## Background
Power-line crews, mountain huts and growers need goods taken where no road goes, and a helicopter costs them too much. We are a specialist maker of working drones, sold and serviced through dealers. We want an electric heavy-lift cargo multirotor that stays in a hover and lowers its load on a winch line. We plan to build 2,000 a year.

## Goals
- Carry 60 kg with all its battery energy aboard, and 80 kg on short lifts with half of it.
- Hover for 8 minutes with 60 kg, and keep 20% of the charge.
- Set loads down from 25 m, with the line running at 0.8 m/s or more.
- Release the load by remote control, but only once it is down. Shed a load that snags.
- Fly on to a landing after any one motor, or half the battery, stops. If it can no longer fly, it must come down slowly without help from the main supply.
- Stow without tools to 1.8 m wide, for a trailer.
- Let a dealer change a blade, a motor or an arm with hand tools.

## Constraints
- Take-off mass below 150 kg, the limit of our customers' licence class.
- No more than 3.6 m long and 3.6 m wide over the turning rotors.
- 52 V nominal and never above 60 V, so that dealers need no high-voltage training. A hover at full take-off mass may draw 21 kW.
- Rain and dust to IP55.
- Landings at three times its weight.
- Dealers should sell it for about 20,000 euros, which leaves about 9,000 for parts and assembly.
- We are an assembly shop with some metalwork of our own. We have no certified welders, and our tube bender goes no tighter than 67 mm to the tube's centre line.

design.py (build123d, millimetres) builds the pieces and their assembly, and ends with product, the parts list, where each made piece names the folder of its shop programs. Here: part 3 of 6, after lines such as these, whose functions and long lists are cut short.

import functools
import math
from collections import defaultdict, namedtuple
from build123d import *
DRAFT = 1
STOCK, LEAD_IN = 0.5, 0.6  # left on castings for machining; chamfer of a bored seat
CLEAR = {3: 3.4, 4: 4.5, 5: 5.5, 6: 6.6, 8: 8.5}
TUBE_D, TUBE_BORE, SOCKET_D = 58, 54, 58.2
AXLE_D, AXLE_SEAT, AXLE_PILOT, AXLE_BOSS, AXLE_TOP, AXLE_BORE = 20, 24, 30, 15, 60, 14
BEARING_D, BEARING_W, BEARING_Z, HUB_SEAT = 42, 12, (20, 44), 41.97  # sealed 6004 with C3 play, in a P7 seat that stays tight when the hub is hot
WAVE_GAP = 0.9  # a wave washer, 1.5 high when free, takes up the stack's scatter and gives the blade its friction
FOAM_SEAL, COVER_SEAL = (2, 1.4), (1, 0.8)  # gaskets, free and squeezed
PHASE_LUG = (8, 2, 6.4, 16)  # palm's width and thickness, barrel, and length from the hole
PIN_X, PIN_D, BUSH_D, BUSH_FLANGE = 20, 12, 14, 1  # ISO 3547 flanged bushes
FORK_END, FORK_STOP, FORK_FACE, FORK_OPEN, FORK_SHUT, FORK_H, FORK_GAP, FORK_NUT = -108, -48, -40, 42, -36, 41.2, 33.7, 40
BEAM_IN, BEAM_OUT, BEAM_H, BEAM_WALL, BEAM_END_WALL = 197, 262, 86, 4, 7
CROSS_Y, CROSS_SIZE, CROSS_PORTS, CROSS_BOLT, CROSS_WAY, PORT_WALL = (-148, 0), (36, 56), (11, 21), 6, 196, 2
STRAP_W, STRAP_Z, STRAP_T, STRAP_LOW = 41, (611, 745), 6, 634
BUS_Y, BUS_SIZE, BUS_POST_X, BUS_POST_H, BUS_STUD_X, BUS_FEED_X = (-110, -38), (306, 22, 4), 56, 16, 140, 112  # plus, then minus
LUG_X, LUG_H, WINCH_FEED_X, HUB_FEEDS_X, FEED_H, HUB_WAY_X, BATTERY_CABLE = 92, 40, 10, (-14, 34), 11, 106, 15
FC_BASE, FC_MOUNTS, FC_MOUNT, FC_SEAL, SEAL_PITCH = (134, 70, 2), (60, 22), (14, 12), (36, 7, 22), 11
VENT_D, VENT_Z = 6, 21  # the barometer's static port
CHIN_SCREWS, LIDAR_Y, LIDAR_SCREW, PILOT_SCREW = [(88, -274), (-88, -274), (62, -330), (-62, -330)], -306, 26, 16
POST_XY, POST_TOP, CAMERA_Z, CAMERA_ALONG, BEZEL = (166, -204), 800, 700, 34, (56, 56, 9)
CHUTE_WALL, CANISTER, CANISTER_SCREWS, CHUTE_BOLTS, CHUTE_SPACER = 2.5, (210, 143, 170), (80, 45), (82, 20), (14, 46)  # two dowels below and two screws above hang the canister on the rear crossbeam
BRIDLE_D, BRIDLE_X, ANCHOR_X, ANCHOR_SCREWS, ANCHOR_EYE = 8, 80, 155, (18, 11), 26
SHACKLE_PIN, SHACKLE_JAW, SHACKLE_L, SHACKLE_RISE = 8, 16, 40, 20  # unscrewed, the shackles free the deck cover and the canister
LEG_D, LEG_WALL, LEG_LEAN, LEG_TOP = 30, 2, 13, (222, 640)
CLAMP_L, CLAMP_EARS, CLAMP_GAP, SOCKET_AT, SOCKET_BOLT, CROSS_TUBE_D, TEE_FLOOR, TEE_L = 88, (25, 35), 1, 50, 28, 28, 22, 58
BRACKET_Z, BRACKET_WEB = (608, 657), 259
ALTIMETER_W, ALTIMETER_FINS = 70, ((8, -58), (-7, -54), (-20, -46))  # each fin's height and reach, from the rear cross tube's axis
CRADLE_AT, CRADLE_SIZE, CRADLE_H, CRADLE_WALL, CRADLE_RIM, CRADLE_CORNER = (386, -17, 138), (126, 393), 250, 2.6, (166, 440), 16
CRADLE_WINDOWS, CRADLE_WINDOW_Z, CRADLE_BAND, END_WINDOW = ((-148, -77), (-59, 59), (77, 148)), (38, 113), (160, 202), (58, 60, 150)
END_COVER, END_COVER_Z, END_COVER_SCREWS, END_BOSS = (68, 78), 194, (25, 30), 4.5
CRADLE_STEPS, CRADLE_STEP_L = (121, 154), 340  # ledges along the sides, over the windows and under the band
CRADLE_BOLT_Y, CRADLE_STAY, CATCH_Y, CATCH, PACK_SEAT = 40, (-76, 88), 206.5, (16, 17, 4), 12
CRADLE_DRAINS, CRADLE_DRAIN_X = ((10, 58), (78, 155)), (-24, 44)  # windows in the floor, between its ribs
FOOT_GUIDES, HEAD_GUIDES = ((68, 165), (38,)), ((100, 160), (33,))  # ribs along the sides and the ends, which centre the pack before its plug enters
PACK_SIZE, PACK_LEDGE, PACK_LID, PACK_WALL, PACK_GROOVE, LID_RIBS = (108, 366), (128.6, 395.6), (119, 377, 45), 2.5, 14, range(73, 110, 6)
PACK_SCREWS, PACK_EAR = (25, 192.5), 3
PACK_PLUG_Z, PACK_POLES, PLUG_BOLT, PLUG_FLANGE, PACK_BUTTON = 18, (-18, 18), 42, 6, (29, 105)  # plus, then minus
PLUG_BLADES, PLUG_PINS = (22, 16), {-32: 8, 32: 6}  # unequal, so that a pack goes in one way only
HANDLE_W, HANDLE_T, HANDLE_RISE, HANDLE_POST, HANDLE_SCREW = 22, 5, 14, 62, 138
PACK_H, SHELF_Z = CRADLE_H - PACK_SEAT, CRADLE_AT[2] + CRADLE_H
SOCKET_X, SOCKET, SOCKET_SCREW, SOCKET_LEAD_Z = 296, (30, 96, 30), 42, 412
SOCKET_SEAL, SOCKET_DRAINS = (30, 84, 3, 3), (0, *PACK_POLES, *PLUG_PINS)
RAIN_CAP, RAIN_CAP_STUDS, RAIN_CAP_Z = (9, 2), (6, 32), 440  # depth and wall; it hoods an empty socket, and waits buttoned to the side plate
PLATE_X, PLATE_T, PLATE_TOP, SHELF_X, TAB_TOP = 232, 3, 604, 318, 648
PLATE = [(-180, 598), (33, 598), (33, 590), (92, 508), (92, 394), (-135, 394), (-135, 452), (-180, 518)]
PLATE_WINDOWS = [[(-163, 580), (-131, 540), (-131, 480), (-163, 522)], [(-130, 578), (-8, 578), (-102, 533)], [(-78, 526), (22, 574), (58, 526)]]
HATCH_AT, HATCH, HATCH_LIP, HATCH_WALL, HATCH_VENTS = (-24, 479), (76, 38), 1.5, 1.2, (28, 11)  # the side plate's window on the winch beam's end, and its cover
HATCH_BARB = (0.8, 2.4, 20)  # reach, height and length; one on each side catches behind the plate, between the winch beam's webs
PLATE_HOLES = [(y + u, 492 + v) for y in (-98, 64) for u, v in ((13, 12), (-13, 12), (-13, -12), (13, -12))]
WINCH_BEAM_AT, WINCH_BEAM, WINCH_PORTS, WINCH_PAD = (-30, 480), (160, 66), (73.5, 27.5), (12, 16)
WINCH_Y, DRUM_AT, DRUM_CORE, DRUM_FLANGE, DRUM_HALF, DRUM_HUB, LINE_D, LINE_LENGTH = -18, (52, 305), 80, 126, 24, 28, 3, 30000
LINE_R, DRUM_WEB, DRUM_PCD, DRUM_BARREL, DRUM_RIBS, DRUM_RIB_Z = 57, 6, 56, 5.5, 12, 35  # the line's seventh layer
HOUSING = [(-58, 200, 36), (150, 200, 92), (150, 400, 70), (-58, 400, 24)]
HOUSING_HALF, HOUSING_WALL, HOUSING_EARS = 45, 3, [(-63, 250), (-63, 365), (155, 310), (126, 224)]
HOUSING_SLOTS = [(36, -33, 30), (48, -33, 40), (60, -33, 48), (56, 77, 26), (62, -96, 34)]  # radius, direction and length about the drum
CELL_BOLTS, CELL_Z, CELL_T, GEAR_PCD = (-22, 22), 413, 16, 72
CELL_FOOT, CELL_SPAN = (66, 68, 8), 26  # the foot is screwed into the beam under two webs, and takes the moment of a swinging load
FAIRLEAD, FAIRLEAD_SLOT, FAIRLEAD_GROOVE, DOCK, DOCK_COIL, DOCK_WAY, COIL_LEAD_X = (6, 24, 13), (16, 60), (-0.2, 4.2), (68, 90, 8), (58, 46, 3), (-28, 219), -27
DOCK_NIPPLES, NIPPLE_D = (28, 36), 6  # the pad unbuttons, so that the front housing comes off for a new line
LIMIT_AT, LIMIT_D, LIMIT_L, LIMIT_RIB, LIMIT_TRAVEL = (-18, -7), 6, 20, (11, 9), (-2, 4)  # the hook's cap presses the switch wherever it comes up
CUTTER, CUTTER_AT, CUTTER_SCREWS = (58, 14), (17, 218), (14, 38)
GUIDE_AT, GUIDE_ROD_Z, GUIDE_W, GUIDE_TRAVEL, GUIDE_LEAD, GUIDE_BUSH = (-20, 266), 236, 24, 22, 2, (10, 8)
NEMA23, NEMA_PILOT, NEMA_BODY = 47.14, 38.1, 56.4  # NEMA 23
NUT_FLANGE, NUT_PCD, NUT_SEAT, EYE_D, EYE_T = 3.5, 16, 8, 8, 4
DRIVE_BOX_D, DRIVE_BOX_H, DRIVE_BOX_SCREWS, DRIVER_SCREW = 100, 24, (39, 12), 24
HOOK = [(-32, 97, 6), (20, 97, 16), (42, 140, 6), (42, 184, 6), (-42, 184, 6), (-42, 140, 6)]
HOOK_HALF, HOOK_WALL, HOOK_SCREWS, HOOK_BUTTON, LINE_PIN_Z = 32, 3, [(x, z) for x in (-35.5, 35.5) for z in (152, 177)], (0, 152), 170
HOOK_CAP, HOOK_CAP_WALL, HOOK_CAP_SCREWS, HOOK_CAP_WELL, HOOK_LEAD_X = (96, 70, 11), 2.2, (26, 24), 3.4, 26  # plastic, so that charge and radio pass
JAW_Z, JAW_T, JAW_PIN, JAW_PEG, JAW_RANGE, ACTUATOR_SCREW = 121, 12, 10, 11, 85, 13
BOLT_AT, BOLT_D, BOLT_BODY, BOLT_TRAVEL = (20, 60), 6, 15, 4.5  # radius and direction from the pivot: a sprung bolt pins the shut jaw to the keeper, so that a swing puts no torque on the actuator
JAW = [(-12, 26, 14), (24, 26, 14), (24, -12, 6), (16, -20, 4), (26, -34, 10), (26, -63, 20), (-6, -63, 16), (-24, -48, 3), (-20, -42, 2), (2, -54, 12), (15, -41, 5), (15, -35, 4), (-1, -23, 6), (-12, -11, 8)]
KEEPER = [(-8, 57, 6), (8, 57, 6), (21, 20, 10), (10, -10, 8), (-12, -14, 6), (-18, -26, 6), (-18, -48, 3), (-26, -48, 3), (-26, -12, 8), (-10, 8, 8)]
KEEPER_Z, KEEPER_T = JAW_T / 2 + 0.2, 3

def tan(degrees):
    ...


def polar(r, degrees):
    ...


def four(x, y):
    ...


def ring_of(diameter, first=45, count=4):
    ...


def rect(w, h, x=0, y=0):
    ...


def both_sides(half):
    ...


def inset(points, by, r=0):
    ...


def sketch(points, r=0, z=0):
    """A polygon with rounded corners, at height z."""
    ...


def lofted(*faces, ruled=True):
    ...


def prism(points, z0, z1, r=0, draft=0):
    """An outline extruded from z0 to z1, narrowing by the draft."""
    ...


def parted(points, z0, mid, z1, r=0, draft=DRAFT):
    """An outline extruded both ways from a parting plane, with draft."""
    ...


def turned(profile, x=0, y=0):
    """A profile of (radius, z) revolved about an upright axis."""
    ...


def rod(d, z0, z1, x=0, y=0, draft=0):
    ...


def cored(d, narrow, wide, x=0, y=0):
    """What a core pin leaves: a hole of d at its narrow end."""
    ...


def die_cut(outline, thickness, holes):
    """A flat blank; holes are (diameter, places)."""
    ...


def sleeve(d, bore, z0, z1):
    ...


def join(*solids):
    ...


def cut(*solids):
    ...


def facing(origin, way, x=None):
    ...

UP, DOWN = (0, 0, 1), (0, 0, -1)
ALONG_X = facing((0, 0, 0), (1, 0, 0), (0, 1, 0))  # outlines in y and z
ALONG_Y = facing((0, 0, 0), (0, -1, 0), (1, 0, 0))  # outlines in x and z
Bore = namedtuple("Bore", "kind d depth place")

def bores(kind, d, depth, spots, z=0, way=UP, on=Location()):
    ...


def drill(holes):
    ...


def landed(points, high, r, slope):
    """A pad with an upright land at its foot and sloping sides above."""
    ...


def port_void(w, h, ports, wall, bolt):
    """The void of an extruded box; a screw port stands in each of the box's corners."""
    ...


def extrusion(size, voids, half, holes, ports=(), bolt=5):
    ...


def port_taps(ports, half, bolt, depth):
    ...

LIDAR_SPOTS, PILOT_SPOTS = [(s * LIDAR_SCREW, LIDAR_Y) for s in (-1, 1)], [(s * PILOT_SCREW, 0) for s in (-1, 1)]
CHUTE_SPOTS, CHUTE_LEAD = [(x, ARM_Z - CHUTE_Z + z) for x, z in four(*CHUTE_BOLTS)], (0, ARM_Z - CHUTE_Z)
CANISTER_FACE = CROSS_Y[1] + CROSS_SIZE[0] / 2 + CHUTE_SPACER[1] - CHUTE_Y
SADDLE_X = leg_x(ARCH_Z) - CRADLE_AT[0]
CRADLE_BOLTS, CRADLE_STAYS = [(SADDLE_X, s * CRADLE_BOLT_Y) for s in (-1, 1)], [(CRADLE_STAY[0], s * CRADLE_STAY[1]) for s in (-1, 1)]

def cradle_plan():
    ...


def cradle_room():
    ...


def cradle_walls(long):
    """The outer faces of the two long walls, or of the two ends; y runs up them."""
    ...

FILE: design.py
END_COVER_SPOTS = [(x, END_COVER_Z + y) for x, y in four(*END_COVER_SCREWS)]


def cradle_rim_holes():
    return [rod(CLEAR[5], CRADLE_H - 3.1, CRADLE_H, x, y) for x, y in CRADLE_STAYS] + [rod(6, CRADLE_H - 10, CRADLE_H, 0, s * CATCH_Y) for s in (-1, 1)]


def guide_ribs(spots, levels):
    """Ribs square to all four walls. levels(axis) gives heights, each with where the rib starts and ends, and its thickness."""
    return [Rot(0, 0, 90 * axis + turn) * lofted(*(sketch(rect(b - a, t, (a + b) / 2, s * at), 0, z) for z, a, b, t in levels(axis)))
            for axis, row in enumerate(spots) for at in row for s in (-1, 1) for turn in (0, 180)]


def foot_guide(axis):
    pack, wall = PACK_SIZE[axis] / 2, CRADLE_SIZE[axis] / 2 - CRADLE_WALL
    return (2, pack + 0.2, wall + 1, 2.6), (30, pack + 0.7, wall + 1.5, 1.9), (50, wall + 1, wall + 2, 1.4)


def head_guide(axis):
    pack, ledge = PACK_SIZE[axis] / 2, PACK_LEDGE[axis] / 2
    return (PACK_H - 85, pack, pack + 1, 1.2), (PACK_H - 45, pack + 0.5, ledge - 1.1, 1.9), (PACK_H - 1, pack + 1, ledge - 0.3, 2.7)


def make_cradle():
    w, length = CRADLE_SIZE
    between = lambda a, b, low, high: rect(b - a, high - low, (a + b) / 2, (low + high) / 2)
    band = between(CRADLE_WINDOWS[0][0], CRADLE_WINDOWS[2][1], *CRADLE_BAND)
    with BuildPart() as p:
        rim = [sketch(inset(rect(*CRADLE_RIM), by, 20), 0, CRADLE_H - down) for by, down in ((0, 0), (0.03, 2.7), (18, 3.1))]
        join(prism(cradle_plan(), 0, CRADLE_H, 0, -DRAFT), lofted(*rim))
        gusset = ALONG_X * lofted(sketch(rect(2.6, 12, 0, CRADLE_H - 7), 0, w / 2 + 3), sketch(rect(2, 2.4, 0, CRADLE_H - 2.4), 0, CRADLE_RIM[0] / 2 - 2))
        boss = ALONG_Y * prism(rect(10.8, 9, 0, CRADLE_H - 5.5), length / 2 + 3, CATCH_Y + 6, 1, DRAFT)
        for turn in (Rot(0, 0, 0), Rot(0, 0, 180)):
            join(turn * boss, *(turn * Pos(0, y) * gusset for y in range(-165, 166, 30)))
        add(prism(rect(3, 125, SADDLE_X + LEG_D / 2 + 1.5), 1, -24, 0, 0.6))
        for wall in cradle_walls(True):
            add(wall * (prism(inset(band, -6, 3), -1, 3, 0, 40) - prism(band, 0, 4, 3, -8)))
            join(*(wall * prism(rect(CRADLE_STEP_L, 5, 0, z), -1, 1.6, 0, 30) for z in CRADLE_STEPS))
            join(*(wall * prism(rect(2.6, 87, s * x, sum(CRADLE_WINDOW_Z) / 2), -1, 3, 0, 3) for s in (-1, 1) for x in (63, 73)))
        for wall in cradle_walls(False):
            join(*(wall * prism(rect(2.6, 226, s * 37, 120), -1, 5, 0, 3) for s in (-1, 1)), *(wall * prism(rect(74, 2.4, 0, z), -1, 4, 0, 3) for z in (8.5, 24, 40, 54)))
            join(*(wall * rod(7.6, -1, END_BOSS, x, y, 3) for x, y in END_COVER_SPOTS))
        cut(cradle_room())
        join(*(prism(rect(w - 4, 3, 0, s * y), 2, PACK_SEAT, 0, DRAFT) for y in FOOT_GUIDES[0] for s in (-1, 1)))  # the battery stands on these
        join(*guide_ribs(FOOT_GUIDES, foot_guide))
        join(*(prism(rect(2.4, 14, x, y), CRADLE_H - 1, CRADLE_H + 1.5, 0, 3) for x, y in four(CATCH[0] / 2 + 1.4, CATCH_Y)))  # a tightened catch lies between these
        for wall in cradle_walls(True):
            cut(*(wall * prism(between(a, b, *CRADLE_WINDOW_Z), -4, 1, 4, -2) for a, b in CRADLE_WINDOWS))
        for wall in cradle_walls(False):
            cut(*(wall * prism(window, -4, 1, 4, -2) for window in (between(-END_WINDOW[0] / 2, END_WINDOW[0] / 2, *END_WINDOW[1:]), rect(36, 46, 0, END_COVER_Z))))
            cut(*(wall * cored(2.8, -4, END_BOSS, x, y) for x, y in END_COVER_SPOTS))
        cut(*(prism(between(*CRADLE_DRAIN_X, *sorted((s * a, s * b))), 0, CRADLE_WALL, 8, -2) for a, b in CRADLE_DRAINS for s in (-1, 1)))
        cut(*(rod(CLEAR[5], 0, CRADLE_WALL, x, y) for x, y in CRADLE_BOLTS), *cradle_rim_holes())
    return p.part


def end_cover_room():
    return prism(inset(rect(*END_COVER), 2, 4), 0, END_BOSS, 0, 8)


def make_cradle_end_cover():
    with BuildPart() as p:
        add(landed(rect(*END_COVER), END_BOSS + 2.2, 4, 10))
        cut(end_cover_room(), *(rod(3.8, 0, END_BOSS + 3, x, y) for x, y in four(*END_COVER_SCREWS)))
    return p.part


def make_battery_catch():  # loosened two turns and swung aside, it clears the pack and stays on its screw
    half, reach, t = CATCH[0] / 2, *CATCH[1:]
    with BuildPart() as p:
        add(prism(both_sides([(half, -reach, 3), (half, half, half - 1)]), 0, t, 0, 2))
        cut(rod(CLEAR[5], 0, t))
    return p.part


def pack_room():
    return prism(inset(rect(*PACK_SIZE), PACK_WALL, 8), PACK_WALL, PACK_H, 0, -0.6)


def pack_grooves(wall=0):
    return [prism(rect(20 + 2 * wall, PACK_GROOVE + 2 * wall, s * PACK_SIZE[0] / 2), 0, 108 + wall, 2 + wall, 0.8) for s in (-1, 1)]


def make_battery_case():
    with BuildPart() as p:
        join(prism(rect(*PACK_SIZE), 0, PACK_H, 8, -0.6), prism(rect(*PACK_LEDGE), PACK_H - 3, PACK_H, 29), *guide_ribs(HEAD_GUIDES, head_guide))
        join(*(lofted(sketch(rect(1.4, PACK_SIZE[1] + 4, x), 0, 40), sketch(rect(3, PACK_SIZE[1] + 10, x), 0, 146), sketch(rect(4.4, PACK_SIZE[1] + 12.2, x), 0, PACK_H - 1)) for x in range(-22, 23, 11)))
        join(*(rod(7, PACK_H - 1, PACK_H - 11, x, y, DRAFT) for x, y in four(*PACK_SCREWS)))
        join(*(rod(6, PACK_H, PACK_H + FOAM_SEAL[1], x, y, 2) for x, y in four(*PACK_SCREWS)))  # these set the seal's squeeze
        cut(pack_room() - pack_grooves(PACK_WALL), *pack_grooves(), *(rod(2.4, PACK_H - 11, PACK_H + 2, x, y) for x, y in four(*PACK_SCREWS)))
    return p.part


def pack_lid_body(wall=0):
    w, length, h = PACK_LID
    plan, shoulder = inset(rect(w, length), wall, 14), h - 14 - wall / 2
    return lofted(sketch(plan), sketch(inset(plan, shoulder * tan(DRAFT)), 0, shoulder), sketch(inset(rect(w - 26, length - 64), wall / 2, 8), 0, h - wall))


def finger_room(wall=0):
    return prism(inset(rect(76, 2 * HANDLE_POST - 20), -wall, 10), PACK_LID[2] + 1, PACK_LID[2] - 16 - wall, 0, 12)


def pack_lid_room():
    return pack_lid_body(PACK_WALL) - finger_room(PACK_WALL)


PACK_PORT = facing((-PACK_LID[0] / 2, 0, 0), (-1, 0, tan(DRAFT)), (0, -1, 0))  # the lid's inboard wall
PLUG_POSTS, PLUG_BOLTS = [(14, [(y, PACK_PLUG_Z) for y in PACK_POLES]), (8, [(0, PACK_PLUG_Z)])], [(s * PLUG_BOLT, PACK_PLUG_Z) for s in (-1, 1)]
PACK_LID_BORES = [hole for d, spots in (*PLUG_POSTS, (CLEAR[5], PLUG_BOLTS)) for hole in bores("drill", d, PACK_WALL + 1, spots, on=PACK_PORT)]
HANDLE_SPOTS, POST_SPOTS = ([(0, s * y) for s in (-1, 1)] for y in (HANDLE_SCREW, HANDLE_POST))


def battery_lid_moulding():
    w, length, h = PACK_LID
    bumper = lambda x, y: lofted(sketch(rect(30, 52, x, y), 14), sketch(rect(29.2, 51.2, x, y), 13.6, h - 14), sketch(rect(16, 26, 0.84 * x, 0.94 * y), 6, h - 5))
    with BuildPart() as p:
        add(pack_lid_body())
        join(*(bumper(x, y) for x, y in four(w / 2 - 12.4, length / 2 - 23.4)))
        join(*(lofted(sketch(rect(w + 2, 2.6, 0, y)), sketch(rect(w + 1, 2, 0, y), 0, h - 13), sketch(rect(w - 24, 1.6, 0, y), 0, h + 2)) for s in (-1, 1) for y in (s * (HANDLE_POST - 5), s * (HANDLE_POST + 5))))
        join(*(lofted(sketch(rect(w - 2, 2, 0, s * y), 0, h - 14), sketch(rect(w - 15, 1.4, 0, s * y), 0, h - 2)) for s in (-1, 1) for y in LID_RIBS))
        join(*(prism(rect(11, 13, x, y - math.copysign(2, y)), 0, PACK_EAR, 3, DRAFT) for x, y in four(*PACK_SCREWS)))
        cut(*(rod(3.2, 0, PACK_EAR, x, y) for x, y in four(*PACK_SCREWS)))
        cut(pack_lid_room(), finger_room(), rod(16, h - PACK_WALL, h, *PACK_BUTTON), prism(rect(HANDLE_W + 2, 2 * HANDLE_SCREW), h, h + 3, 0, -5))
        join(*(rod(9, h - 1, h - 12, x, y, DRAFT) for x, y in HANDLE_SPOTS + POST_SPOTS))
        cut(*(rod(d, h - 12, h, x, y) for d, spots in ((3.3, HANDLE_SPOTS), (2.8, POST_SPOTS)) for x, y in spots))
    return p.part


def make_battery_lid():
    with BuildPart() as p:
        add(battery_lid_moulding())
        drill(PACK_LID_BORES)
    return p.part


def handle_moulding():
    toe, t, top = HANDLE_SCREW + 8, HANDLE_T, HANDLE_RISE
    arch = both_sides([(toe - 38, top - t, 6), (toe - 20, 0, 0), (toe, 0, 0), (toe, 4, 1), (toe - 17, 4, 2), (toe - 36, top, 10)][::-1])
    with BuildPart() as p:
        add(ALONG_X * parted(arch, -HANDLE_W / 2, 0, HANDLE_W / 2))
        join(*(ALONG_X * parted(rect(2.6, top - 2, s * HANDLE_POST + off, top / 2 - 1), -HANDLE_W / 2, 0, HANDLE_W / 2) for s in (-1, 1) for off in (-3.3, 3.3)))
    return p.part


HANDLE_BORES = bores("drill", CLEAR[4], 5, HANDLE_SPOTS, 4) + bores("drill", 3.6, HANDLE_T + 1, POST_SPOTS, HANDLE_RISE)


def make_battery_handle():
    with BuildPart() as p:
        add(handle_moulding())
        drill(HANDLE_BORES)
    return p.part


# ---------------------------------------------------------------- winch

WINCH_BEAM_SCREWS = [(WINCH_BEAM_AT[0] + u, WINCH_BEAM_AT[1] + v) for u, v in four(*WINCH_PORTS)]
TAB_SCREWS = [(y + s * CROSS_PORTS[0], STRAP_LOW) for y in CROSS_Y for s in (-1, 1)]

SHELF_HOLES = [(CLEAR[5], [(CRADLE_AT[0] + x, CRADLE_AT[1] + y) for x, y in CRADLE_STAYS]), (CLEAR[4], [(SOCKET_X, CRADLE_AT[1] + s * SOCKET_SCREW) for s in (-1, 1)]),
               (4, [(SOCKET_X, CRADLE_AT[1] + y) for y in SOCKET_DRAINS])]
PLATE_WAYS = [(18, [(CRADLE_AT[1] + y, SOCKET_LEAD_Z) for y in PACK_POLES]), (8, [(CRADLE_AT[1], SOCKET_LEAD_Z)])]
PLATE_OPENINGS = [*PLATE_WINDOWS, rect(*HATCH, *HATCH_AT)]
WEB_HOLES = [(CLEAR[5], WINCH_BEAM_SCREWS), (4, PLATE_HOLES), (RAIN_CAP_STUDS[0], [(CRADLE_AT[1] + s * RAIN_CAP_STUDS[1], RAIN_CAP_Z) for s in (-1, 1)]), *PLATE_WAYS]
TAB_ROOT, TAB_Y = BRACKET_WEB - PLATE_T - 4, (CROSS_Y[0] - STRAP_W / 2, CROSS_Y[1] + STRAP_W / 2)  # the top shelf ends there beside its flange


@functools.cache
def make_left_side_plate():
    t, x = PLATE_T, PLATE_X
    (front, top), (back, _), (low_back, low), (low_front, _) = PLATE[0], PLATE[1], PLATE[4], PLATE[5]
    across = lambda profile, y0, y1: ALONG_Y * prism(profile, -y0, -y1)
    with BuildPart() as p:
        add(ALONG_X * prism(PLATE, x, x + t))
        add(across([(x, top - 1), (x, PLATE_TOP, 2 * t), (TAB_ROOT, PLATE_TOP), (TAB_ROOT, PLATE_TOP - t), (x + t, PLATE_TOP - t, t), (x + t, top - 1)], front, back))
        tab = [(TAB_ROOT, PLATE_TOP), (BRACKET_WEB, PLATE_TOP, t), (BRACKET_WEB, TAB_TOP), (BEAM_OUT, TAB_TOP), (BEAM_OUT, PLATE_TOP - t, 2 * t), (TAB_ROOT, PLATE_TOP - t)]
        add(across(tab, *TAB_Y))
        add(across([(x, low + 1), (x, SHELF_Z, 2 * t), (SHELF_X, SHELF_Z), (SHELF_X, SHELF_Z + t), (x + t, SHELF_Z + t, t), (x + t, low + 1)], low_front, low_back))
        cut(*(ALONG_X * prism(window, x, x + t, 5) for window in PLATE_OPENINGS), *(ALONG_X * rod(d, x, x + t, y, z) for d, spots in WEB_HOLES for y, z in spots))
        cut(*(ALONG_X * rod(CLEAR[5], BRACKET_WEB, BEAM_OUT, y, z) for y, z in TAB_SCREWS), *(rod(d, SHELF_Z, SHELF_Z + t, u, v) for d, spots in SHELF_HOLES for u, v in spots))
    return p.part


def make_right_side_plate():
    with BuildPart() as p:
        add(mirror(make_left_side_plate(), Plane.YZ, mode=Mode.PRIVATE))
    return p.part


def hatch_room():
    return prism(inset(rect(*HATCH), HATCH_WALL, 5), HATCH_WALL, HATCH_WALL - PLATE_T + 0.2, 0, 2)


def hatch_barb(edge):
    """It stands under the cover's floor, and reaches past the window's edge."""
    (reach, high, length), land = HATCH_BARB, -PLATE_T - 0.1
    profile = [(edge - 1.6, land + 0.5), (edge - 0.1, land + 0.5), (edge - 0.1, land), (edge + reach, land), (edge + reach, land - 0.4), (edge - 0.4, land - high), (edge - 1.3, land - high)]
    return ALONG_X * prism(profile, -length / 2, length / 2)


def make_hatch_cover():
    """A soft blanking plug, snapped into the side plate's window up to its lip."""
    with BuildPart() as p:
        join(prism(inset(rect(*HATCH), -HATCH_LIP, 5), HATCH_WALL, 0, 0, DRAFT), prism(inset(rect(*HATCH), -0.1, 5), 0, 0.2 - PLATE_T, 0, 2.5))
        for edge, first in zip(HATCH, (90, 0)):
            with PolarLocations(0, 2, first):
                add(hatch_barb(edge / 2))
        cut(hatch_room(), *(rod(4, -PLATE_T, 0, s * HATCH_VENTS[0], HATCH_VENTS[1]) for s in (-1, 1)))
    return p.part


def rain_cap_room():
    """A little smaller than the socket, which it grips."""
    return prism(inset(rect(*SOCKET[:2]), 0.4, 3), RAIN_CAP[1], sum(RAIN_CAP), 0, -DRAFT)


def make_rain_cap():
    (deep, wall), (d, reach) = RAIN_CAP, RAIN_CAP_STUDS
    with BuildPart() as p:
        add(prism(inset(rect(*SOCKET[:2]), -wall, 3), deep + wall, 0, 0, DRAFT))
        cut(rain_cap_room())
        with GridLocations(1, 2 * reach, 1, 2):
            add(turned([(0, 0), (d / 2 + 0.1, 0), (d / 2 + 0.1, -PLATE_T - 0.2), (d / 2 + 0.5, -PLATE_T - 0.2), (d / 2 - 1, -PLATE_T - 4), (0, -PLATE_T - 4)]))
    return p.part


WINCH_WEBS = [WINCH_Y - WINCH_BEAM_AT[0] + s * CELL_SPAN for s in (-1, 1)]


def winch_voids():
    """Three cells; each web stands on a solid pad."""
    (w, h), (wide, high) = WINCH_BEAM, WINCH_PAD
    web = lambda x, way: [(x + way * wide / 2, 2 - h / 2), (x + way * wide / 2, high - h / 2), (x + way, high - h / 2), (x + way, h / 2 - 2)]
    end = port_void(w, h, WINCH_PORTS, 2, 5)[:6]
    return [[*end, *web(WINCH_WEBS[1], 1)[::-1]], [*web(WINCH_WEBS[1], -1), *web(WINCH_WEBS[0], 1)[::-1]], [*web(WINCH_WEBS[0], -1), *((-u, -v) for u, v in end)]]


WINCH_VOIDS = winch_voids()
DRIVE_BOX_SPOTS, DRIVER_SPOTS = [(s * DRIVE_BOX_SCREWS[0], DRIVE_BOX_SCREWS[1]) for s in (-1, 1)], [(s * DRIVER_SCREW, 0) for s in (-1, 1)]
WINCH_BEAM_BORES = (port_taps(WINCH_PORTS, PLATE_X, 5, 14) + bores("tap", 6, 10, [(x, y) for x in CELL_BOLTS for y in WINCH_WEBS], -WINCH_BEAM[1] / 2, DOWN)
                    + bores("drill", 2.8, 4, DRIVE_BOX_SPOTS + DRIVER_SPOTS, WINCH_BEAM[0] / 2, on=ALONG_Y))


def make_winch_beam():
    return extrusion(WINCH_BEAM, WINCH_VOIDS, PLATE_X, WINCH_BEAM_BORES, four(*WINCH_PORTS))


def drive_box_body(wall=0):
    r = DRIVE_BOX_D / 2 - wall
    return turned([(0, 0), (r, 0), (r - 0.8, DRIVE_BOX_H - wall, 5 - wall), (0, DRIVE_BOX_H - wall)])


def drive_box_wells():
    return [rod(8.6, DRIVE_BOX_H, DRIVE_BOX_H - 8, x, y, DRAFT) for x, y in DRIVE_BOX_SPOTS]


def make_driver_cover():
    with BuildPart() as p:
        add(drive_box_body())
        cut(drive_box_body(2.2))
        join(*(rod(d, DRIVE_BOX_H - 1, z, x, y, DRAFT) for x, y in DRIVE_BOX_SPOTS for d, z in ((12, DRIVE_BOX_H - 10), (8.4, 0))))
        cut(*drive_box_wells(), *(cored(3.8, DRIVE_BOX_H - 8, 0, x, y) for x, y in DRIVE_BOX_SPOTS))
    return p.part


HOUSING_IN, CELL_TOP = HOUSING_HALF - HOUSING_WALL, WINCH_BEAM_AT[1] - WINCH_BEAM[1] / 2
GEAR_SPOTS = [(DRUM_AT[0] + x, DRUM_AT[1] + y) for x, y in ring_of(GEAR_PCD)]
NEMA_SPOTS = [(GUIDE_AT[0] + x, GUIDE_AT[1] + y) for x, y in four(NEMA23 / 2, NEMA23 / 2)]
GUIDE_STOP = GUIDE_TRAVEL + GUIDE_W / 2
COLUMN = rect(62, 104, -20, 340)
FLOOR_Z, CUTTER_SPOTS = HOUSING[0][1], [(x, CUTTER_AT[1]) for x in CUTTER_SCREWS]
DOCK_Z = FLOOR_Z - DOCK[2]


def housing_rooms(way):
    """way is 1 for the front half and -1 for the rear: the hollow, the fairlead's slot, the coil lead's notch, the room for the load cell, and the front's column."""
    rooms = [prism(inset(HOUSING, HOUSING_WALL), 0, way * HOUSING_IN, 0, 1.5), prism(rect(FAIRLEAD_SLOT[0], 12, 0, FLOOR_Z + 1), 0, way * FAIRLEAD_SLOT[1] / 2, 0, DRAFT)]
    rooms += [prism(rect(4, 12, COIL_LEAD_X, FLOOR_Z + 1), 0, way * 2, 0, 3), prism(rect(72, 29, 0, CELL_Z), 0, way * CELL_T / 2, 0, 3)]
    return rooms + ([prism(inset(COLUMN, HOUSING_WALL, 8), HOUSING_IN - 1, 64, 0, 3)] if way > 0 else [])


def housing_casting(way):
    top = HOUSING[2][1]
    with BuildPart() as p:
        add(prism(HOUSING, 0, way * HOUSING_HALF, 0, 1.5))
        join(*(rod(15, 0, way * 8, x, y, 2) for x, y in HOUSING_EARS), prism(rect(66, 26, 0, top + 10), way * CELL_T / 2, way * (CELL_T / 2 + 7), 5, 2))
        join(*(lofted(sketch(rect(3.6, 20, x, top + 8.5), 0, way * (CELL_T / 2 + 5)), sketch(rect(2.4, 2, x, top - 1.5), 0, way * (HOUSING_IN - 1))) for x in (-30, 0, 30)))
        if way > 0:
            add(prism(COLUMN, HOUSING_IN, 67, 8, 3))
        cut(*housing_rooms(way))
        add(rod(16, way * (HOUSING_IN + 1), way * GUIDE_STOP, GUIDE_AT[0], GUIDE_ROD_Z, 2))
        cut(rod(7.6, way * GUIDE_STOP, way * (HOUSING_IN - 2), GUIDE_AT[0], GUIDE_ROD_Z, 1.5))
        if way > 0:
            join(rod(53, HOUSING_IN + 1, DRUM_HUB + 0.5, *DRUM_AT, 2), rod(15, HOUSING_IN + 1, GUIDE_STOP + 1, *GUIDE_AT, 2))
            cut(rod(BEARING_D - 0.8, DRUM_HUB, DRUM_HUB + BEARING_W - STOCK, *DRUM_AT, 1.5), rod(34, DRUM_HUB, HOUSING_IN, *DRUM_AT, 2), rod(7.6, GUIDE_STOP, HOUSING_IN - 2, *GUIDE_AT, 1.5))
            cut(*(cored(CLEAR[4], 0, 8, x, y) for x, y in HOUSING_EARS), *(cored(CLEAR[6], 7, 20, x, CELL_Z) for x in CELL_BOLTS))
            cut(*(Pos(*DRUM_AT) * Rot(0, 0, way_out) * prism(rect(8, long, r), HOUSING_IN, HOUSING_HALF, 3.9, -3) for r, way_out, long in HOUSING_SLOTS))
        else:
            add(prism(rect(LIMIT_RIB[0] + 1.4, LIMIT_RIB[1] - 1, LIMIT_AT[0] - 0.4, FLOOR_Z + 1.5 + (LIMIT_RIB[1] - 1) / 2), -HOUSING_IN - 0.5, 0, 0, DRAFT))
            cut(*(rod(d, -HOUSING_IN, -HOUSING_HALF, x, y) for d, spots in ((49, [DRUM_AT]), (NEMA_PILOT + 0.4, [GUIDE_AT]), (8, [DOCK_WAY]), (CLEAR[5], GEAR_SPOTS), (CLEAR[4], NEMA_SPOTS), (CLEAR[3], CUTTER_SPOTS)) for x, y in spots))
    return p.part


def housing_bores(way):
    holes = bores(*(("flat", 8.1) if way > 0 else ("bore", 8)), HOUSING_IN - 2 - GUIDE_STOP, [(GUIDE_AT[0], GUIDE_ROD_Z)], way * GUIDE_STOP, (0, 0, -way))
    if way > 0:
        return holes + bores("flat", 8.2, HOUSING_IN - 3 - GUIDE_STOP, [GUIDE_AT], GUIDE_STOP + 1, DOWN) + bores("bore", BEARING_D, BEARING_W - 0.5, [DRUM_AT], DRUM_HUB + 0.5, DOWN)  # H7: the outer ring slides
    return holes + bores("bore", 50, HOUSING_WALL + 0.4, [DRUM_AT], -HOUSING_IN) + bores("tap", 4, 10, HOUSING_EARS) + bores("tap", 6, 9.5, [(x, CELL_Z) for x in CELL_BOLTS], -CELL_T / 2)


def floor_bores(way):
    """For the dock pad's nipples, and in the rear half for the limit switch."""
    x, z = DOCK_NIPPLES
    holes = [Bore("drill", NIPPLE_D, 5.5, facing((s * x, FLOOR_Z, way * z), (0, -1, 0))) for s in (-1, 1)]
    return holes + ([] if way > 0 else [Bore("tap", LIMIT_D, LIMIT_RIB[1] + 2, facing((LIMIT_AT[0], FLOOR_Z, LIMIT_AT[1]), (0, -1, 0)))])


def winch_housing(way):
    with BuildPart() as p:
        add(housing_casting(way))
        drill(housing_bores(way) + floor_bores(way))
    return p.part


def make_front_winch_housing():
    return winch_housing(1)


def make_rear_winch_housing():
    return winch_housing(-1)


def oval(width, z0, z1, straight=2 * GUIDE_TRAVEL, draft=0):
    return prism(rect(width, width + straight), z0, z1, width / 2, draft)


COIL_STRAIGHT, COIL_FLOOR = 26, 2


def make_dock_pad():  # the hook's buffer, which holds the charging coil
    w, length, h = DOCK
    with BuildPart() as p:
        add(prism(rect(w, length - 2), 0, h + 4, 10, 2))
        cut(Pos(0, 0, -DOCK_Z) * ALONG_Y * parted(HOUSING, -HOUSING_HALF, 0, HOUSING_HALF, 0, 1.5))
        cut(oval(FAIRLEAD[1] + 0.6, 0, h + 4, draft=-2), rod(LIMIT_D + 1, 0, h + 4, LIMIT_AT[0], -LIMIT_AT[1], -2))
        r = NIPPLE_D / 2 + 0.1
        with Locations(*four(*DOCK_NIPPLES)):
            add(turned([(0, h), (r, h), (r, h + 5), (r + 0.4, h + 5), (r - 1.2, h + 9), (0, h + 9)]))
        cut(oval(DOCK_COIL[0] + 0.2, COIL_FLOOR, h + 4, COIL_STRAIGHT - 2, -2) - oval(DOCK_COIL[1] - 0.2, COIL_FLOOR, h + 4, COIL_STRAIGHT + 2, 2))
    return p.part


def drum_pocket():
    r = DRUM_CORE / 2 - DRUM_BARREL
    return turned([(17, DRUM_WEB), (r - 0.3, DRUM_WEB), (r + 0.5, DRUM_RIB_Z), (0, DRUM_RIB_Z), (0, DRUM_HUB), (13, DRUM_HUB), (13.2, DRUM_HUB - 1), (16.3, DRUM_HUB - 1)])


def drum_casting():
    r, flange = DRUM_CORE / 2, DRUM_FLANGE / 2
    rib = lofted(sketch(rect(flange - r + 1, 3.4, (flange + r - 3) / 2), 0, DRUM_HUB - 0.5), sketch(rect(4, 2.8, r), 0, DRUM_RIB_Z - 0.5))
    with BuildPart() as p:
        add(turned([(0, 0), (r - 0.3, 0), (r + 0.2, DRUM_HALF, 2), (flange, DRUM_HALF), (flange - 0.1, DRUM_HUB), (r - 0.3, DRUM_HUB), (r - 0.6, DRUM_RIB_Z), (0, DRUM_RIB_Z)]))
        join(*(Rot(0, 0, 360 * (k + 0.5) / DRUM_RIBS) * rib for k in range(DRUM_RIBS)))
        cut(drum_pocket(), rod(AXLE_D - 0.6, 0, DRUM_HUB, draft=DRAFT))
    return p.part


KEY_W, KEYWAY = 6, 12.8  # DIN 6885
DRUM_SCREWS, LINE_ANCHOR = ring_of(DRUM_PCD, 22.5), (0, -DRUM_CORE / 2 - 5)  # each half is screwed to the other; the line's end is knotted outside a flange
DRUM_BORES = (bores("bore", AXLE_D, DRUM_HUB + 1, [(0, 0)], DRUM_HUB) + bores("drill", CLEAR[5], DRUM_WEB + 1, DRUM_SCREWS, DRUM_WEB)
              + bores("tap", 5, DRUM_WEB + 2, [(x, -y) for x, y in DRUM_SCREWS], DRUM_WEB) + bores("drill", 4, 5, [LINE_ANCHOR], DRUM_HUB))


def make_drum_half():
    with BuildPart() as p:
        add(drum_casting())
        drill(DRUM_BORES)
        cut(prism(rect(KEYWAY, KEY_W, KEYWAY / 2), 0, DRUM_HUB))
    return p.part


EYE_AT, NUT_Z, NUT_SCREWS = (-GUIDE_AT[0], GUIDE_ROD_Z - GUIDE_AT[1]), NUT_FLANGE - GUIDE_W / 2, ring_of(NUT_PCD, 0, 2)
GUIDE_BORES = [Bore("drill", EYE_D, EYE_T + 1, facing((EYE_AT[0], EYE_AT[1] + EYE_T / 2, 0), (0, 1, 0))), *bores("ream", GUIDE_BUSH[0], GUIDE_W + 2, [(0, EYE_AT[1])], GUIDE_W / 2)]


def guide_casting():
    """The eye lies level with the rod, which takes the line's side pull."""
    half, (reach, drop) = GUIDE_W / 2, EYE_AT
    boss = lambda d, low, high, x=0, y=0: turned([(0, low), (d / 2 + low * tan(DRAFT), low), (d / 2, 0), (d / 2 - high * tan(DRAFT), high), (0, high)], x, y)
    with BuildPart() as p:
        join(boss(15.4, NUT_Z, NUT_SEAT), boss(16, -half, half, 0, drop), *(boss(7.4, NUT_Z, NUT_SEAT, x, y) for x, y in NUT_SCREWS))
        join(parted(rect(6, -drop, 0, drop / 2), -8, 0, 8), parted(rect(reach + 8, EYE_T, (reach + 8) / 2, drop), -10, 0, 10))
        cut(*(cored(d, 0, s * half, x, y) for d, (x, y) in [(10.3, (0, 0)), (GUIDE_BUSH[0] - 1, (0, drop)), *((CLEAR[3], at) for at in NUT_SCREWS)] for s in (-1, 1)))
    return p.part


def make_line_guide():
    with BuildPart() as p:
        add(guide_casting())
        drill(GUIDE_BORES)
    return p.part


# ---------------------------------------------------------------- hook

HOOK_IN, HOOK_TOP = HOOK_HALF - HOOK_WALL, HOOK[3][1]
ACTUATOR_SPOTS = [(s * ACTUATOR_SCREW, JAW_Z) for s in (-1, 1)]
BOLT_SPOT = polar(*BOLT_AT)
KEEPER_TOP, KEEPER_HOLES = KEEPER_Z + KEEPER_T, [(JAW_PIN + 0.2, [(0, 0)]), (6.2, [(0, LINE_PIN_Z - JAW_Z)]), (BOLT_D + 0.2, [BOLT_SPOT])]
HOOK_CAP_Z = DOCK_Z - 0.2 - HOOK_CAP[2]


def hook_rooms(way):
    """The hollow, the jaw's slot, the ways of line and lead, and in front the keeper's slot."""
    rooms = [prism(inset(HOOK, HOOK_WALL), 0, way * HOOK_IN, 0, 3), prism(rect(66, 54, 16, JAW_Z - 1.5), 0, way * (JAW_T / 2 + 1), 0, 3)]
    rooms += [prism(rect(wide, 8, x, HOOK_TOP), 0, way * wide / 2, 0, 5) for x, wide in ((0, 7), (HOOK_LEAD_X, 5))]
    return rooms + ([prism(rect(13, 14, -21, HOOK[0][1] + 1), 0, KEEPER_TOP + 0.4, 0, 3)] if way > 0 else [])


def hook_casting(way):
    with BuildPart() as p:
        join(prism(HOOK, 0, way * HOOK_HALF, 0, 3), rod(18, way * HOOK_IN, way * (HOOK_HALF + 6), 0, JAW_Z, 5))
        cut(*hook_rooms(way))
        join(*(rod(9.6, way * (HOOK_IN + 0.5), 0, x, y, DRAFT) for x, y in HOOK_SCREWS), rod(11.6, way * (HOOK_IN + 1), KEEPER_TOP if way > 0 else -4, 0, LINE_PIN_Z, DRAFT))
        join(*(prism(rect(12, 8, s * (HOOK_CAP_SCREWS[0] + 2), HOOK_TOP - 6), way * (HOOK_IN + 1), way * (HOOK_CAP_SCREWS[1] - 5), 1, DRAFT) for s in (-1, 1)))
        if way > 0:
            x, y = BOLT_SPOT
            join(rod(17, HOOK_IN + 1, KEEPER_TOP, 0, JAW_Z, DRAFT), rod(BOLT_BODY + 4, HOOK_IN + 1, HOOK_IN - 8, x, JAW_Z + y, DRAFT))
            cut(cored(BOLT_BODY + 0.1, HOOK_IN, HOOK_IN - 9, x, JAW_Z + y))
            cut(rod(14, HOOK_IN, HOOK_HALF, *HOOK_BUTTON), *(cored(CLEAR[4], HOOK_HALF + 4, 0, x, y) for x, y in HOOK_SCREWS))
        else:
            cut(*(rod(CLEAR[3], -HOOK_IN, -HOOK_HALF, x, y) for x, y in ACTUATOR_SPOTS), *(rod(3.3, 0, -25, x, y, 0.7) for x, y in HOOK_SCREWS))
        cut(rod(JAW_PIN - 0.6, way * JAW_T / 2, way * 34.5, 0, JAW_Z, DRAFT), rod(5.4, way * 3, way * 27, 0, LINE_PIN_Z, DRAFT))
    return p.part


def hook_bores(way):
    jaw, line = (KEEPER_TOP, KEEPER_TOP) if way > 0 else (HOOK_IN, 4)
    holes = bores("flat", JAW_PIN + 0.1, 35.2 - jaw, [(0, JAW_Z)], way * jaw, (0, 0, -way)) + bores("flat", 6.1, 20.2 - line, [(0, LINE_PIN_Z)], way * line, (0, 0, -way))
    return holes + ([] if way > 0 else bores("tap", 4, 11, HOOK_SCREWS))


def hook_cap_taps(way):
    x, z = HOOK_CAP_SCREWS
    return [Bore("tap", 3, 9.5, facing((s * x, HOOK_TOP - z * tan(3), way * z), (0, 1, 0))) for s in (-1, 1)]


def hook_shell(way):
    with BuildPart() as p:
        add(hook_casting(way))
        drill(hook_bores(way) + hook_cap_taps(way))
    return p.part


def make_front_hook_shell():
    return hook_shell(1)


def make_rear_hook_shell():
    return hook_shell(-1)


def hook_cap_room():
    w, d, h = HOOK_CAP
    return prism(inset(rect(w, d), HOOK_CAP_WALL, 6), 0, h - HOOK_CAP_WALL, 0, DRAFT)


def hook_cap_wells():
    return [rod(6.4, HOOK_CAP[2], HOOK_CAP[2] - HOOK_CAP_WELL, x, y, 2) for x, y in four(*HOOK_CAP_SCREWS)]


def make_hook_cap():
    w, d, h = HOOK_CAP
    with BuildPart() as p:
        add(prism(rect(w, d), 0, h, 6, DRAFT))
        cut(hook_cap_room())
        join(*(rod(10.4, h - 1, 1, x, y, DRAFT) for x, y in four(*HOOK_CAP_SCREWS)))
        cut(Pos(0, 0, -HOOK_CAP_Z) * ALONG_Y * parted(HOOK, -HOOK_HALF, 0, HOOK_HALF, 0, 3), rod(9, h - HOOK_CAP_WALL, h))
        cut(*hook_cap_wells(), *(cored(CLEAR[3], h - HOOK_CAP_WELL, 0, x, y) for x, y in four(*HOOK_CAP_SCREWS)))
    return p.part


def make_hook_keeper():  # it also ties the jaw's pin to the line's
    return die_cut(KEEPER, KEEPER_T, KEEPER_HOLES)


JAW_BORES = bores("drill", JAW_PIN + 0.1, JAW_T + 1, [(0, 0)], JAW_T / 2) + bores("drill", 4.1, JAW_T + 1, [(0, JAW_PEG)], JAW_T / 2) + bores("drill", BOLT_D + 0.1, JAW_T + 1, [BOLT_SPOT], JAW_T / 2)


def make_hook_jaw():
    with BuildPart() as p:
        add(prism(JAW, -JAW_T / 2, JAW_T / 2))
        drill(JAW_BORES)
    return p.part


# ---------------------------------------------------------------- bought pieces

def hexagon(across, z0, z1):
    return prism(ring_of(across / math.cos(math.pi / 6), 0, 6), z0, z1)


def shape_of(*solids, less=()):
    with BuildPart() as p:
        join(*solids)
        if less:
            cut(*less)
    return p.part


def screw(standard, d, length):
    """ISO 4762 cap, ISO 7380 button, or a pan-head tapping screw."""
    head, high, key = {"ISO4762": {3: (5.5, 3, 2.5), 4: (7, 4, 3), 5: (8.5, 5, 4), 6: (10, 6, 5), 8: (13, 8, 6)}, "ISO7380": {3: (5.7, 1.65, 2), 4: (7.6, 2.2, 2.5), 5: (9.5, 2.75, 3), 6: (10.5, 3.3, 4)},
                       "TAPPING": {2.9: (5.5, 2.4, 2), 3.5: (6.6, 2.9, 2), 4.2: (8, 3.5, 2.5)}}[standard][d]
    crown = [(head / 2, 0.9 * high), (0.45 * head, high)] if standard == "ISO4762" else [(head / 2, 0.3 * high), (0.3 * head, high)]
    tip = [(0.1 * d, -length), (d / 2, 0.8 * d - length)] if standard == "TAPPING" else [(0.38 * d, -length), (d / 2, 0.12 * d - length)]
    return shape_of(turned([(0, -length), *tip, (d / 2, 0), (head / 2, 0), *crown, (0, high)]), less=[hexagon(key, 0.45 * high, high)])


def lock_nut(d):
    across, body, high = {3: (5.5, 2.4, 3.9), 5: (8, 4.7, 6.2), 8: (13, 6.8, 9.2), 10: (16, 8.4, 11.4)}[d]
    return shape_of(hexagon(across, 0, body), rod(0.93 * across, body, high, draft=18), less=[rod(d, 0, high)])


def make_wave_washer():
    return shape_of(sleeve(24, 16, -0.1, WAVE_GAP))


def make_lead_nut():
    low = -GUIDE_W / 2
    return shape_of(rod(22, low, NUT_Z), rod(10.2, low, low + 15), less=[rod(8.1, low, low + 15), *(rod(3, low, NUT_Z, x, y) for x, y in NUT_SCREWS)])


def make_line_eyelet():
    r, t = EYE_D / 2, EYE_T / 2
    half = [(r - 0.02, t, 0), (r + 1.5, t, 0), (r + 1.5, t + 1.5, 0.6), (LINE_D / 2 + 0.6, t + 1.5, 2.5)]
    return shape_of(turned([*half, *((x, -z, radius) for x, z, radius in half[::-1])]))


def dowel(d, length):
    return shape_of(turned([(0, 0), (d / 2 - 0.4, 0), (d / 2, 0.8), (d / 2, length - 0.8), (d / 2 - 0.4, length), (0, length)]))


def block(w, d, z0, z1, r=2, x=0, y=0):
    return prism(rect(w, d, x, y), z0, z1, r)


def grommet(hole, length):
    """Its flange stands on z = 0."""
    r = hole / 2
    return shape_of(turned([(r - 1.3, 1.5), (r + 2, 1.5), (r + 2, 0), (r + 0.15, 0), (r + 0.15, 1 - length), (r - 0.5, -length), (r - 1.3, -length)]))


def make_circlip(d, bore, t, z, taper=0):
    """It narrows toward its gap by the taper."""
    return shape_of(rod(d - taper, z, z + t, -taper / 2), less=[rod(bore, z, z + t), block(d, 3, z, z + t, 0, d / 2)])


HINGE_BOLT_L = 2 * FORK_NUT


def make_hinge_bolt():
    """ISO 7379 shoulder screw; origin under its head."""
    shoulder = PIN_D / 2 - 0.02
    return shape_of(turned([(0, -HINGE_BOLT_L - 16), (5, -HINGE_BOLT_L - 16), (5, -HINGE_BOLT_L + 0.2), (shoulder, -HINGE_BOLT_L + 0.2), (shoulder, 0), (9, 0), (9, 8), (8, 9), (0, 9)]), less=[hexagon(6, 4, 9)])


def sealing_strip(w, length, r, wide):
    return shape_of(block(w, length, 0, FOAM_SEAL[0], r), less=[block(w - 2 * wide, length - 2 * wide, -1, 3, r - wide)])


def feed_terminal():
    """It hangs under a bus bar."""
    return shape_of(block(20, 18, -FEED_H, 0), less=[rod(5, 0, -9)])


def make_battery_lug():
    """Its palm lies under a bus bar, and its crimp barrel points down through the tray."""
    reach = LUG_X - BUS_FEED_X
    return shape_of(block(20 - reach, BUS_SIZE[1], -10, 0, 3, reach / 2), rod(BATTERY_CABLE + 0.4, -LUG_H, -10, reach), less=[rod(8, 0, -10)])


def make_phase_lug():
    """Its palm lies on z = 0, and its barrel points along x."""
    wide, t, barrel, long = PHASE_LUG
    axis = Pos(0, 0, barrel / 2) * ALONG_X
    return shape_of(block(13, wide, 0, t, 2, 1.5), axis * rod(barrel, 6, long), less=[rod(4.3, 0, t), axis * rod(4.5, 8, long)])


def make_cable_seal():
    """A way that no cable takes keeps its membrane."""
    ways = [ALONG_Y * rod(4, -5, 5, k * SEAL_PITCH, FC_PLUG_Z) for k in (-1, 0, 1)]
    return shape_of(prism(rect(*FC_SEAL[:2]), 0, FC_SEAL[2], 0, 3), less=ways)


def make_static_vent():
    r = VENT_D / 2
    return shape_of(turned([(1.5, -4.5), (r - 0.4, -4.5), (r + 0.3, -2.4), (r, -2.4), (r, 0), (5.5, 0), (5.5, 4, 1), (0, 4), (0, 2.6), (1.5, 2.6)]), less=[ALONG_Y * rod(1, -6, 6, 0, 2)])


def make_parachute_pack():
    w, d, h = CANISTER
    bolts = [ALONG_Y * rod(6, -CANISTER_FACE, -CANISTER_FACE - 12, x, z - CHUTE_WALL) for x, z in CHUTE_SPOTS]
    return shape_of(block(w, d, 0, h, 14, 0, CANISTER_FACE + d / 2), less=[*bolts, *(rod(4, 0, 10, x, y) for x, y in four(*CANISTER_SCREWS))])


def make_bridle_anchor():
    eye = ALONG_Y * prism([(-15, 0), (15, 0), (12, ANCHOR_EYE + 12, 11), (-12, ANCHOR_EYE + 12, 11)], -3.5, 3.5)
    bore = Pos(0, 0, ANCHOR_EYE) * ALONG_Y * turned([(0, -4), (6.5, -4), (5, -2), (5, 2), (6.5, 4), (0, 4)])
    return shape_of(block(48, 34, 0, 4, 5), eye, less=[bore, *(rod(CLEAR[5], 0, 4, x, y) for x, y in four(*ANCHOR_SCREWS))])


def make_shackle_bow():
    """Its pin lies along z, and its crown toward x."""
    d, r = SHACKLE_PIN, (SHACKLE_JAW + SHACKLE_PIN) / 2
    with BuildPart() as p:
        with BuildLine(Plane.XZ):
            straight = SHACKLE_L - d / 2 - r
            Line((0, r), (straight, r))
            ThreePointArc((straight, r), (straight + r, 0), (straight, -r))
            Line((straight, -r), (0, -r))
        with BuildSketch(Plane((0, 0, r), z_dir=X)):
            Circle(d / 2 - 0.1)
        sweep()
        join(*(rod(2 * d, s * (r - d / 2), s * (r + d / 2)) for s in (-1, 1)))
        cut(rod(d + 0.4, 0, 2 * r), rod(d, 0, -2 * r))
    return p.part


SHACKLE_HALF = SHACKLE_JAW / 2 + SHACKLE_PIN


def make_shackle_pin():
    head = ALONG_Y * block(11, 12, -1.5, 1.5, 4, 0, SHACKLE_HALF + 7)
    return shape_of(rod(SHACKLE_PIN, -SHACKLE_HALF, SHACKLE_HALF), rod(11, SHACKLE_HALF, SHACKLE_HALF + 3), head, less=[ALONG_Y * rod(3, -2, 2, 0, SHACKLE_HALF + 8)])


def make_antenna():
    stem = turned([(0, 30), (11, 30), (11, 48), (5, 54), (4, 112), (0, 112)])
    return shape_of(sleeve(TUBE_D + 7, TUBE_D, -9, 9), ALONG_Y * stem, less=[rod(TUBE_D, -20, 20)])


def make_work_lamp():
    lenses = [ALONG_Y * rod(9, 14, 17, x, z) for x in (-26, -13, 0, 13, 26) for z in (-47, -61)]
    return shape_of(ALONG_X * rod(CROSS_TUBE_D + 8, -11, 11), block(16, 12, -40, -15), ALONG_Y * block(74, 34, -14, 15, 5, 0, -54), *lenses, less=[ALONG_X * rod(CROSS_TUBE_D, -12, 12)])


def make_down_radar():
    half = ALTIMETER_W / 2
    body = ALONG_X * prism([(-44, 12), (-16, 12), (-16, -16), (-4, -18), (-4, -36), (-34, -36)], -half, half, 3)
    fins = [ALONG_X * prism([(reach, z - 4), (-30, z + 3), (-30, z + 5), (reach, z - 2)], 3 - half, half - 3) for z, reach in ALTIMETER_FINS]
    return shape_of(ALONG_X * rod(CROSS_TUBE_D + 8, -14, 14), body, *fins, less=[ALONG_X * rod(CROSS_TUBE_D, -half, half)])


def make_fisheye_camera():
    return shape_of(turned([(0, 2), (18.82, 2), (18.94, BEZEL[2]), (21, BEZEL[2]), (21, BEZEL[2] + 2), (17, BEZEL[2] + 2), (9, BEZEL[2] + 9, 16), (0, BEZEL[2] + 9)]))


def make_lidar():
    body = ALONG_X * prism([(-34, 0), (30, 0), (26, -21), (-32, -7)], -36, 36, 2)
    return shape_of(body, less=[rod(3, 0, -6, s * LIDAR_SCREW) for s in (-1, 1)])


def make_pilot_camera():
    lenses = [Pos(x, 0, 6) * Rot(-35, 0, 0) * rod(d, 0, 12) for x, d in ((-19, 8), (0, 14), (19, 8))]
    return shape_of(prism(rect(56, 32), 0, 11, 5, 10), *lenses, less=[rod(3, 0, 7, x) for x, _ in PILOT_SPOTS])


def make_safety_plug():
    grips = [block(4, 4, 23, 28, 0, s * x, s * y) for s in (-1, 1) for x, y in ((19, -8), (19, 8), (-10, 15), (0, 15), (10, 15))]
    return shape_of(rod(15.9, -8, 0), block(22, 20, 0, 20, 3), block(38, 30, 20, 31, 4), less=grips)


def make_load_cell():
    top, low, (w, d, t) = CELL_TOP, CELL_Z - 10, CELL_FOOT
    holes = [rod(CLEAR[6], -9, 9, x, CELL_Z) for x in CELL_BOLTS] + [ALONG_Y.inverse() * rod(CLEAR[6], top - t, top, x, y) for x, y in four(CELL_BOLTS[1], CELL_SPAN)]
    return shape_of(block(w, top - 1 - low, -CELL_T / 2, CELL_T / 2, 2, 0, (top - 1 + low) / 2), ALONG_Y.inverse() * block(w + 2, d, top - t, top, 5), less=[*holes, block(24, 14, -9, 9, 6, 0, top - 20)])

def make_fairlead():
    """Its groove takes the housing's floor, whose underside is z = 0."""
    throat, width, h = FAIRLEAD
    section = [(throat / 2, -5, 6), (width / 2, -5, 1), (width / 2, h - 5, 1), (throat / 2, h - 5, 6)]
    ends = [Rot(0, 0, turn) * Pos(0, GUIDE_TRAVEL) * (turned(section) & block(40, 20, -6, h, 0, 0, 10)) for turn in (0, 180)]
    sides = [Rot(0, 0, turn) * ALONG_Y * prism(section, -GUIDE_TRAVEL, GUIDE_TRAVEL) for turn in (0, 180)]
    return shape_of(*ends, *sides, less=[block(40, 90, *FAIRLEAD_GROOVE, 0) - block(FAIRLEAD_SLOT[0] - 1.4, FAIRLEAD_SLOT[1] - 0.4, *FAIRLEAD_GROOVE, 0)])


def make_line_cutter():
    """The line runs through its slot."""
    x, y = CUTTER_AT
    return shape_of(block(*CUTTER, -HOUSING_IN, 30, 3, x, y), less=[block(8, 20, -GUIDE_TRAVEL - 4, GUIDE_TRAVEL + 4, 0, 0, y), *(rod(3, -HOUSING_IN, 7 - HOUSING_IN, u, v) for u, v in CUTTER_SPOTS)])


def make_line_coil():
    r, top = DRUM_CORE / 2 + 0.2, LINE_R - LINE_D / 2
    return shape_of(turned([(r, -DRUM_HALF, 2.2), (top, -DRUM_HALF), (top, DRUM_HALF), (r, DRUM_HALF, 2.2)]))


def make_gear_motor():
    z = -HOUSING_HALF
    body = turned([(0, z - 140), (36, z - 140), (38, z - 112), (42, z - 112), (42, z - 62), (44, z - 62), (44, z), (24.98, z), (24.98, z + 3), (0, z + 3)])
    return shape_of(body, less=[rod(26.1, z + 3, z - 20), *(rod(5, z, z - 12, x, y) for x, y in ring_of(GEAR_PCD))])


def make_gear_motor_shaft():
    z = -HOUSING_HALF
    return shape_of(rod(26, z - 19.9, -DRUM_HUB), rod(AXLE_D, -DRUM_HUB, DRUM_HUB + BEARING_W - 0.5), less=[block(7, KEY_W - 0.03, -24, 24, 0, 10)])  # keyway DIN 6885, P9


def make_stepper():
    z = -HOUSING_HALF
    return shape_of(block(NEMA_BODY, NEMA_BODY, z - 56, z, 6), block(40, 40, z - 70, z - 56, 6), rod(NEMA_PILOT, z, z + 1.6), less=[rod(8.1, z + 2, z - 30), *(rod(4, z, z - 7, x, y) for x, y in four(NEMA23 / 2, NEMA23 / 2))])


def make_jaw_actuator():
    z = -HOOK_IN
    return shape_of(rod(34, z, z + 20), less=[rod(JAW_PIN + 0.4, z, z + 20), rod(15.1, z + 10, z + 20), *(rod(3, z, z + 6, s * ACTUATOR_SCREW) for s in (-1, 1))])


def make_jaw_actuator_output():
    z = -HOOK_IN
    return shape_of(rod(15, z + 10.1, z + 20.1), rod(29, z + 20.1, -JAW_T / 2), rod(4, -JAW_T / 2, 2, 0, JAW_PEG), less=[rod(JAW_PIN + 0.4, z, 0)])


def make_battery_plug():
    """In the lid's coordinates. The guide pins enter first, then the blades, and last the contacts that let the pack switch on."""
    x, wall, top = SOCKET_X - CRADLE_AT[0], -PACK_LID[0] / 2 - 1, PLATE_T + SOCKET[2]
    posts = [PACK_PORT * rod(d - 0.1, -8, 1, u, v) for d, spots in PLUG_POSTS for u, v in spots]
    blades = [block(wide, 5, top - 19, top + 1, 0, x, y) for wide, y in zip(PLUG_BLADES, PACK_POLES)]
    pins = [turned([(0, top - 26), (1, top - 26), (d / 2, top - 21), (d / 2, top + 1), (0, top + 1)], x, y) for y, d in PLUG_PINS.items()]
    return shape_of(PACK_PORT * block(100, 36, 0, PLUG_FLANGE, 3, 0, 22), block(wall - x + SOCKET[0] / 2, SOCKET_SEAL[1], top, top + 10, 3, (wall + x - SOCKET[0] / 2) / 2), block(16, 10, top - 8, top + 1, 1, x), *posts, *blades, *pins,
                    less=[PACK_PORT * rod(CLEAR[5], 0, PLUG_FLANGE, u, v) for u, v in PLUG_BOLTS])


def make_battery_socket():
    w, length, h = SOCKET
    slots = [block(wide + 0.2, 5, h - 19, h, 0, 0, y) for wide, y in zip(PLUG_BLADES, PACK_POLES)]
    funnels = [turned([(0, 3), (d / 2 + 0.1, 3), (d / 2 + 0.1, h - 3), (d / 2 + 2, h), (0, h)], 0, y) for y, d in PLUG_PINS.items()]
    return shape_of(block(w, length, 0, h, 3), less=[*slots, *funnels, *(rod(2.5, 0, h, 0, y) for y in SOCKET_DRAINS), block(16.2, 10.2, h - 8, h, 1), *(rod(4, 0, 8, 0, s * SOCKET_SCREW) for s in (-1, 1))])


# ---------------------------------------------------------------- assembly

PLACES, BODIES = defaultdict(list), defaultdict(list, frame=[])
JOINS, JOINTS, STOPS, DRIVES, SPRINGS, CABLES, COUPLES, FOLLOWERS = ([] for _ in range(8))
BLADES_FOLDED, ROTORS_PARKED = {}, {}  # the blades' angles when they lie along their arms, and the rotors' for stowing
HERE = Location()


def point(place, *at):
    return [round(v, 3) for v in (place * Pos(*at)).position]


def heading(place, way=UP):
    return [round(v, 5) for v in ((place * Pos(*way)).position - place.position).normalized()]


def placed(name, piece):
    return [place * piece for place in PLACES[name]]


def spotted(on, spots, z=0, way=UP):
    return [on * facing((x, y, z), way) for x, y in spots]


def joined(how, first, *others):
    JOINS.extend([first, other, how] for other in others)
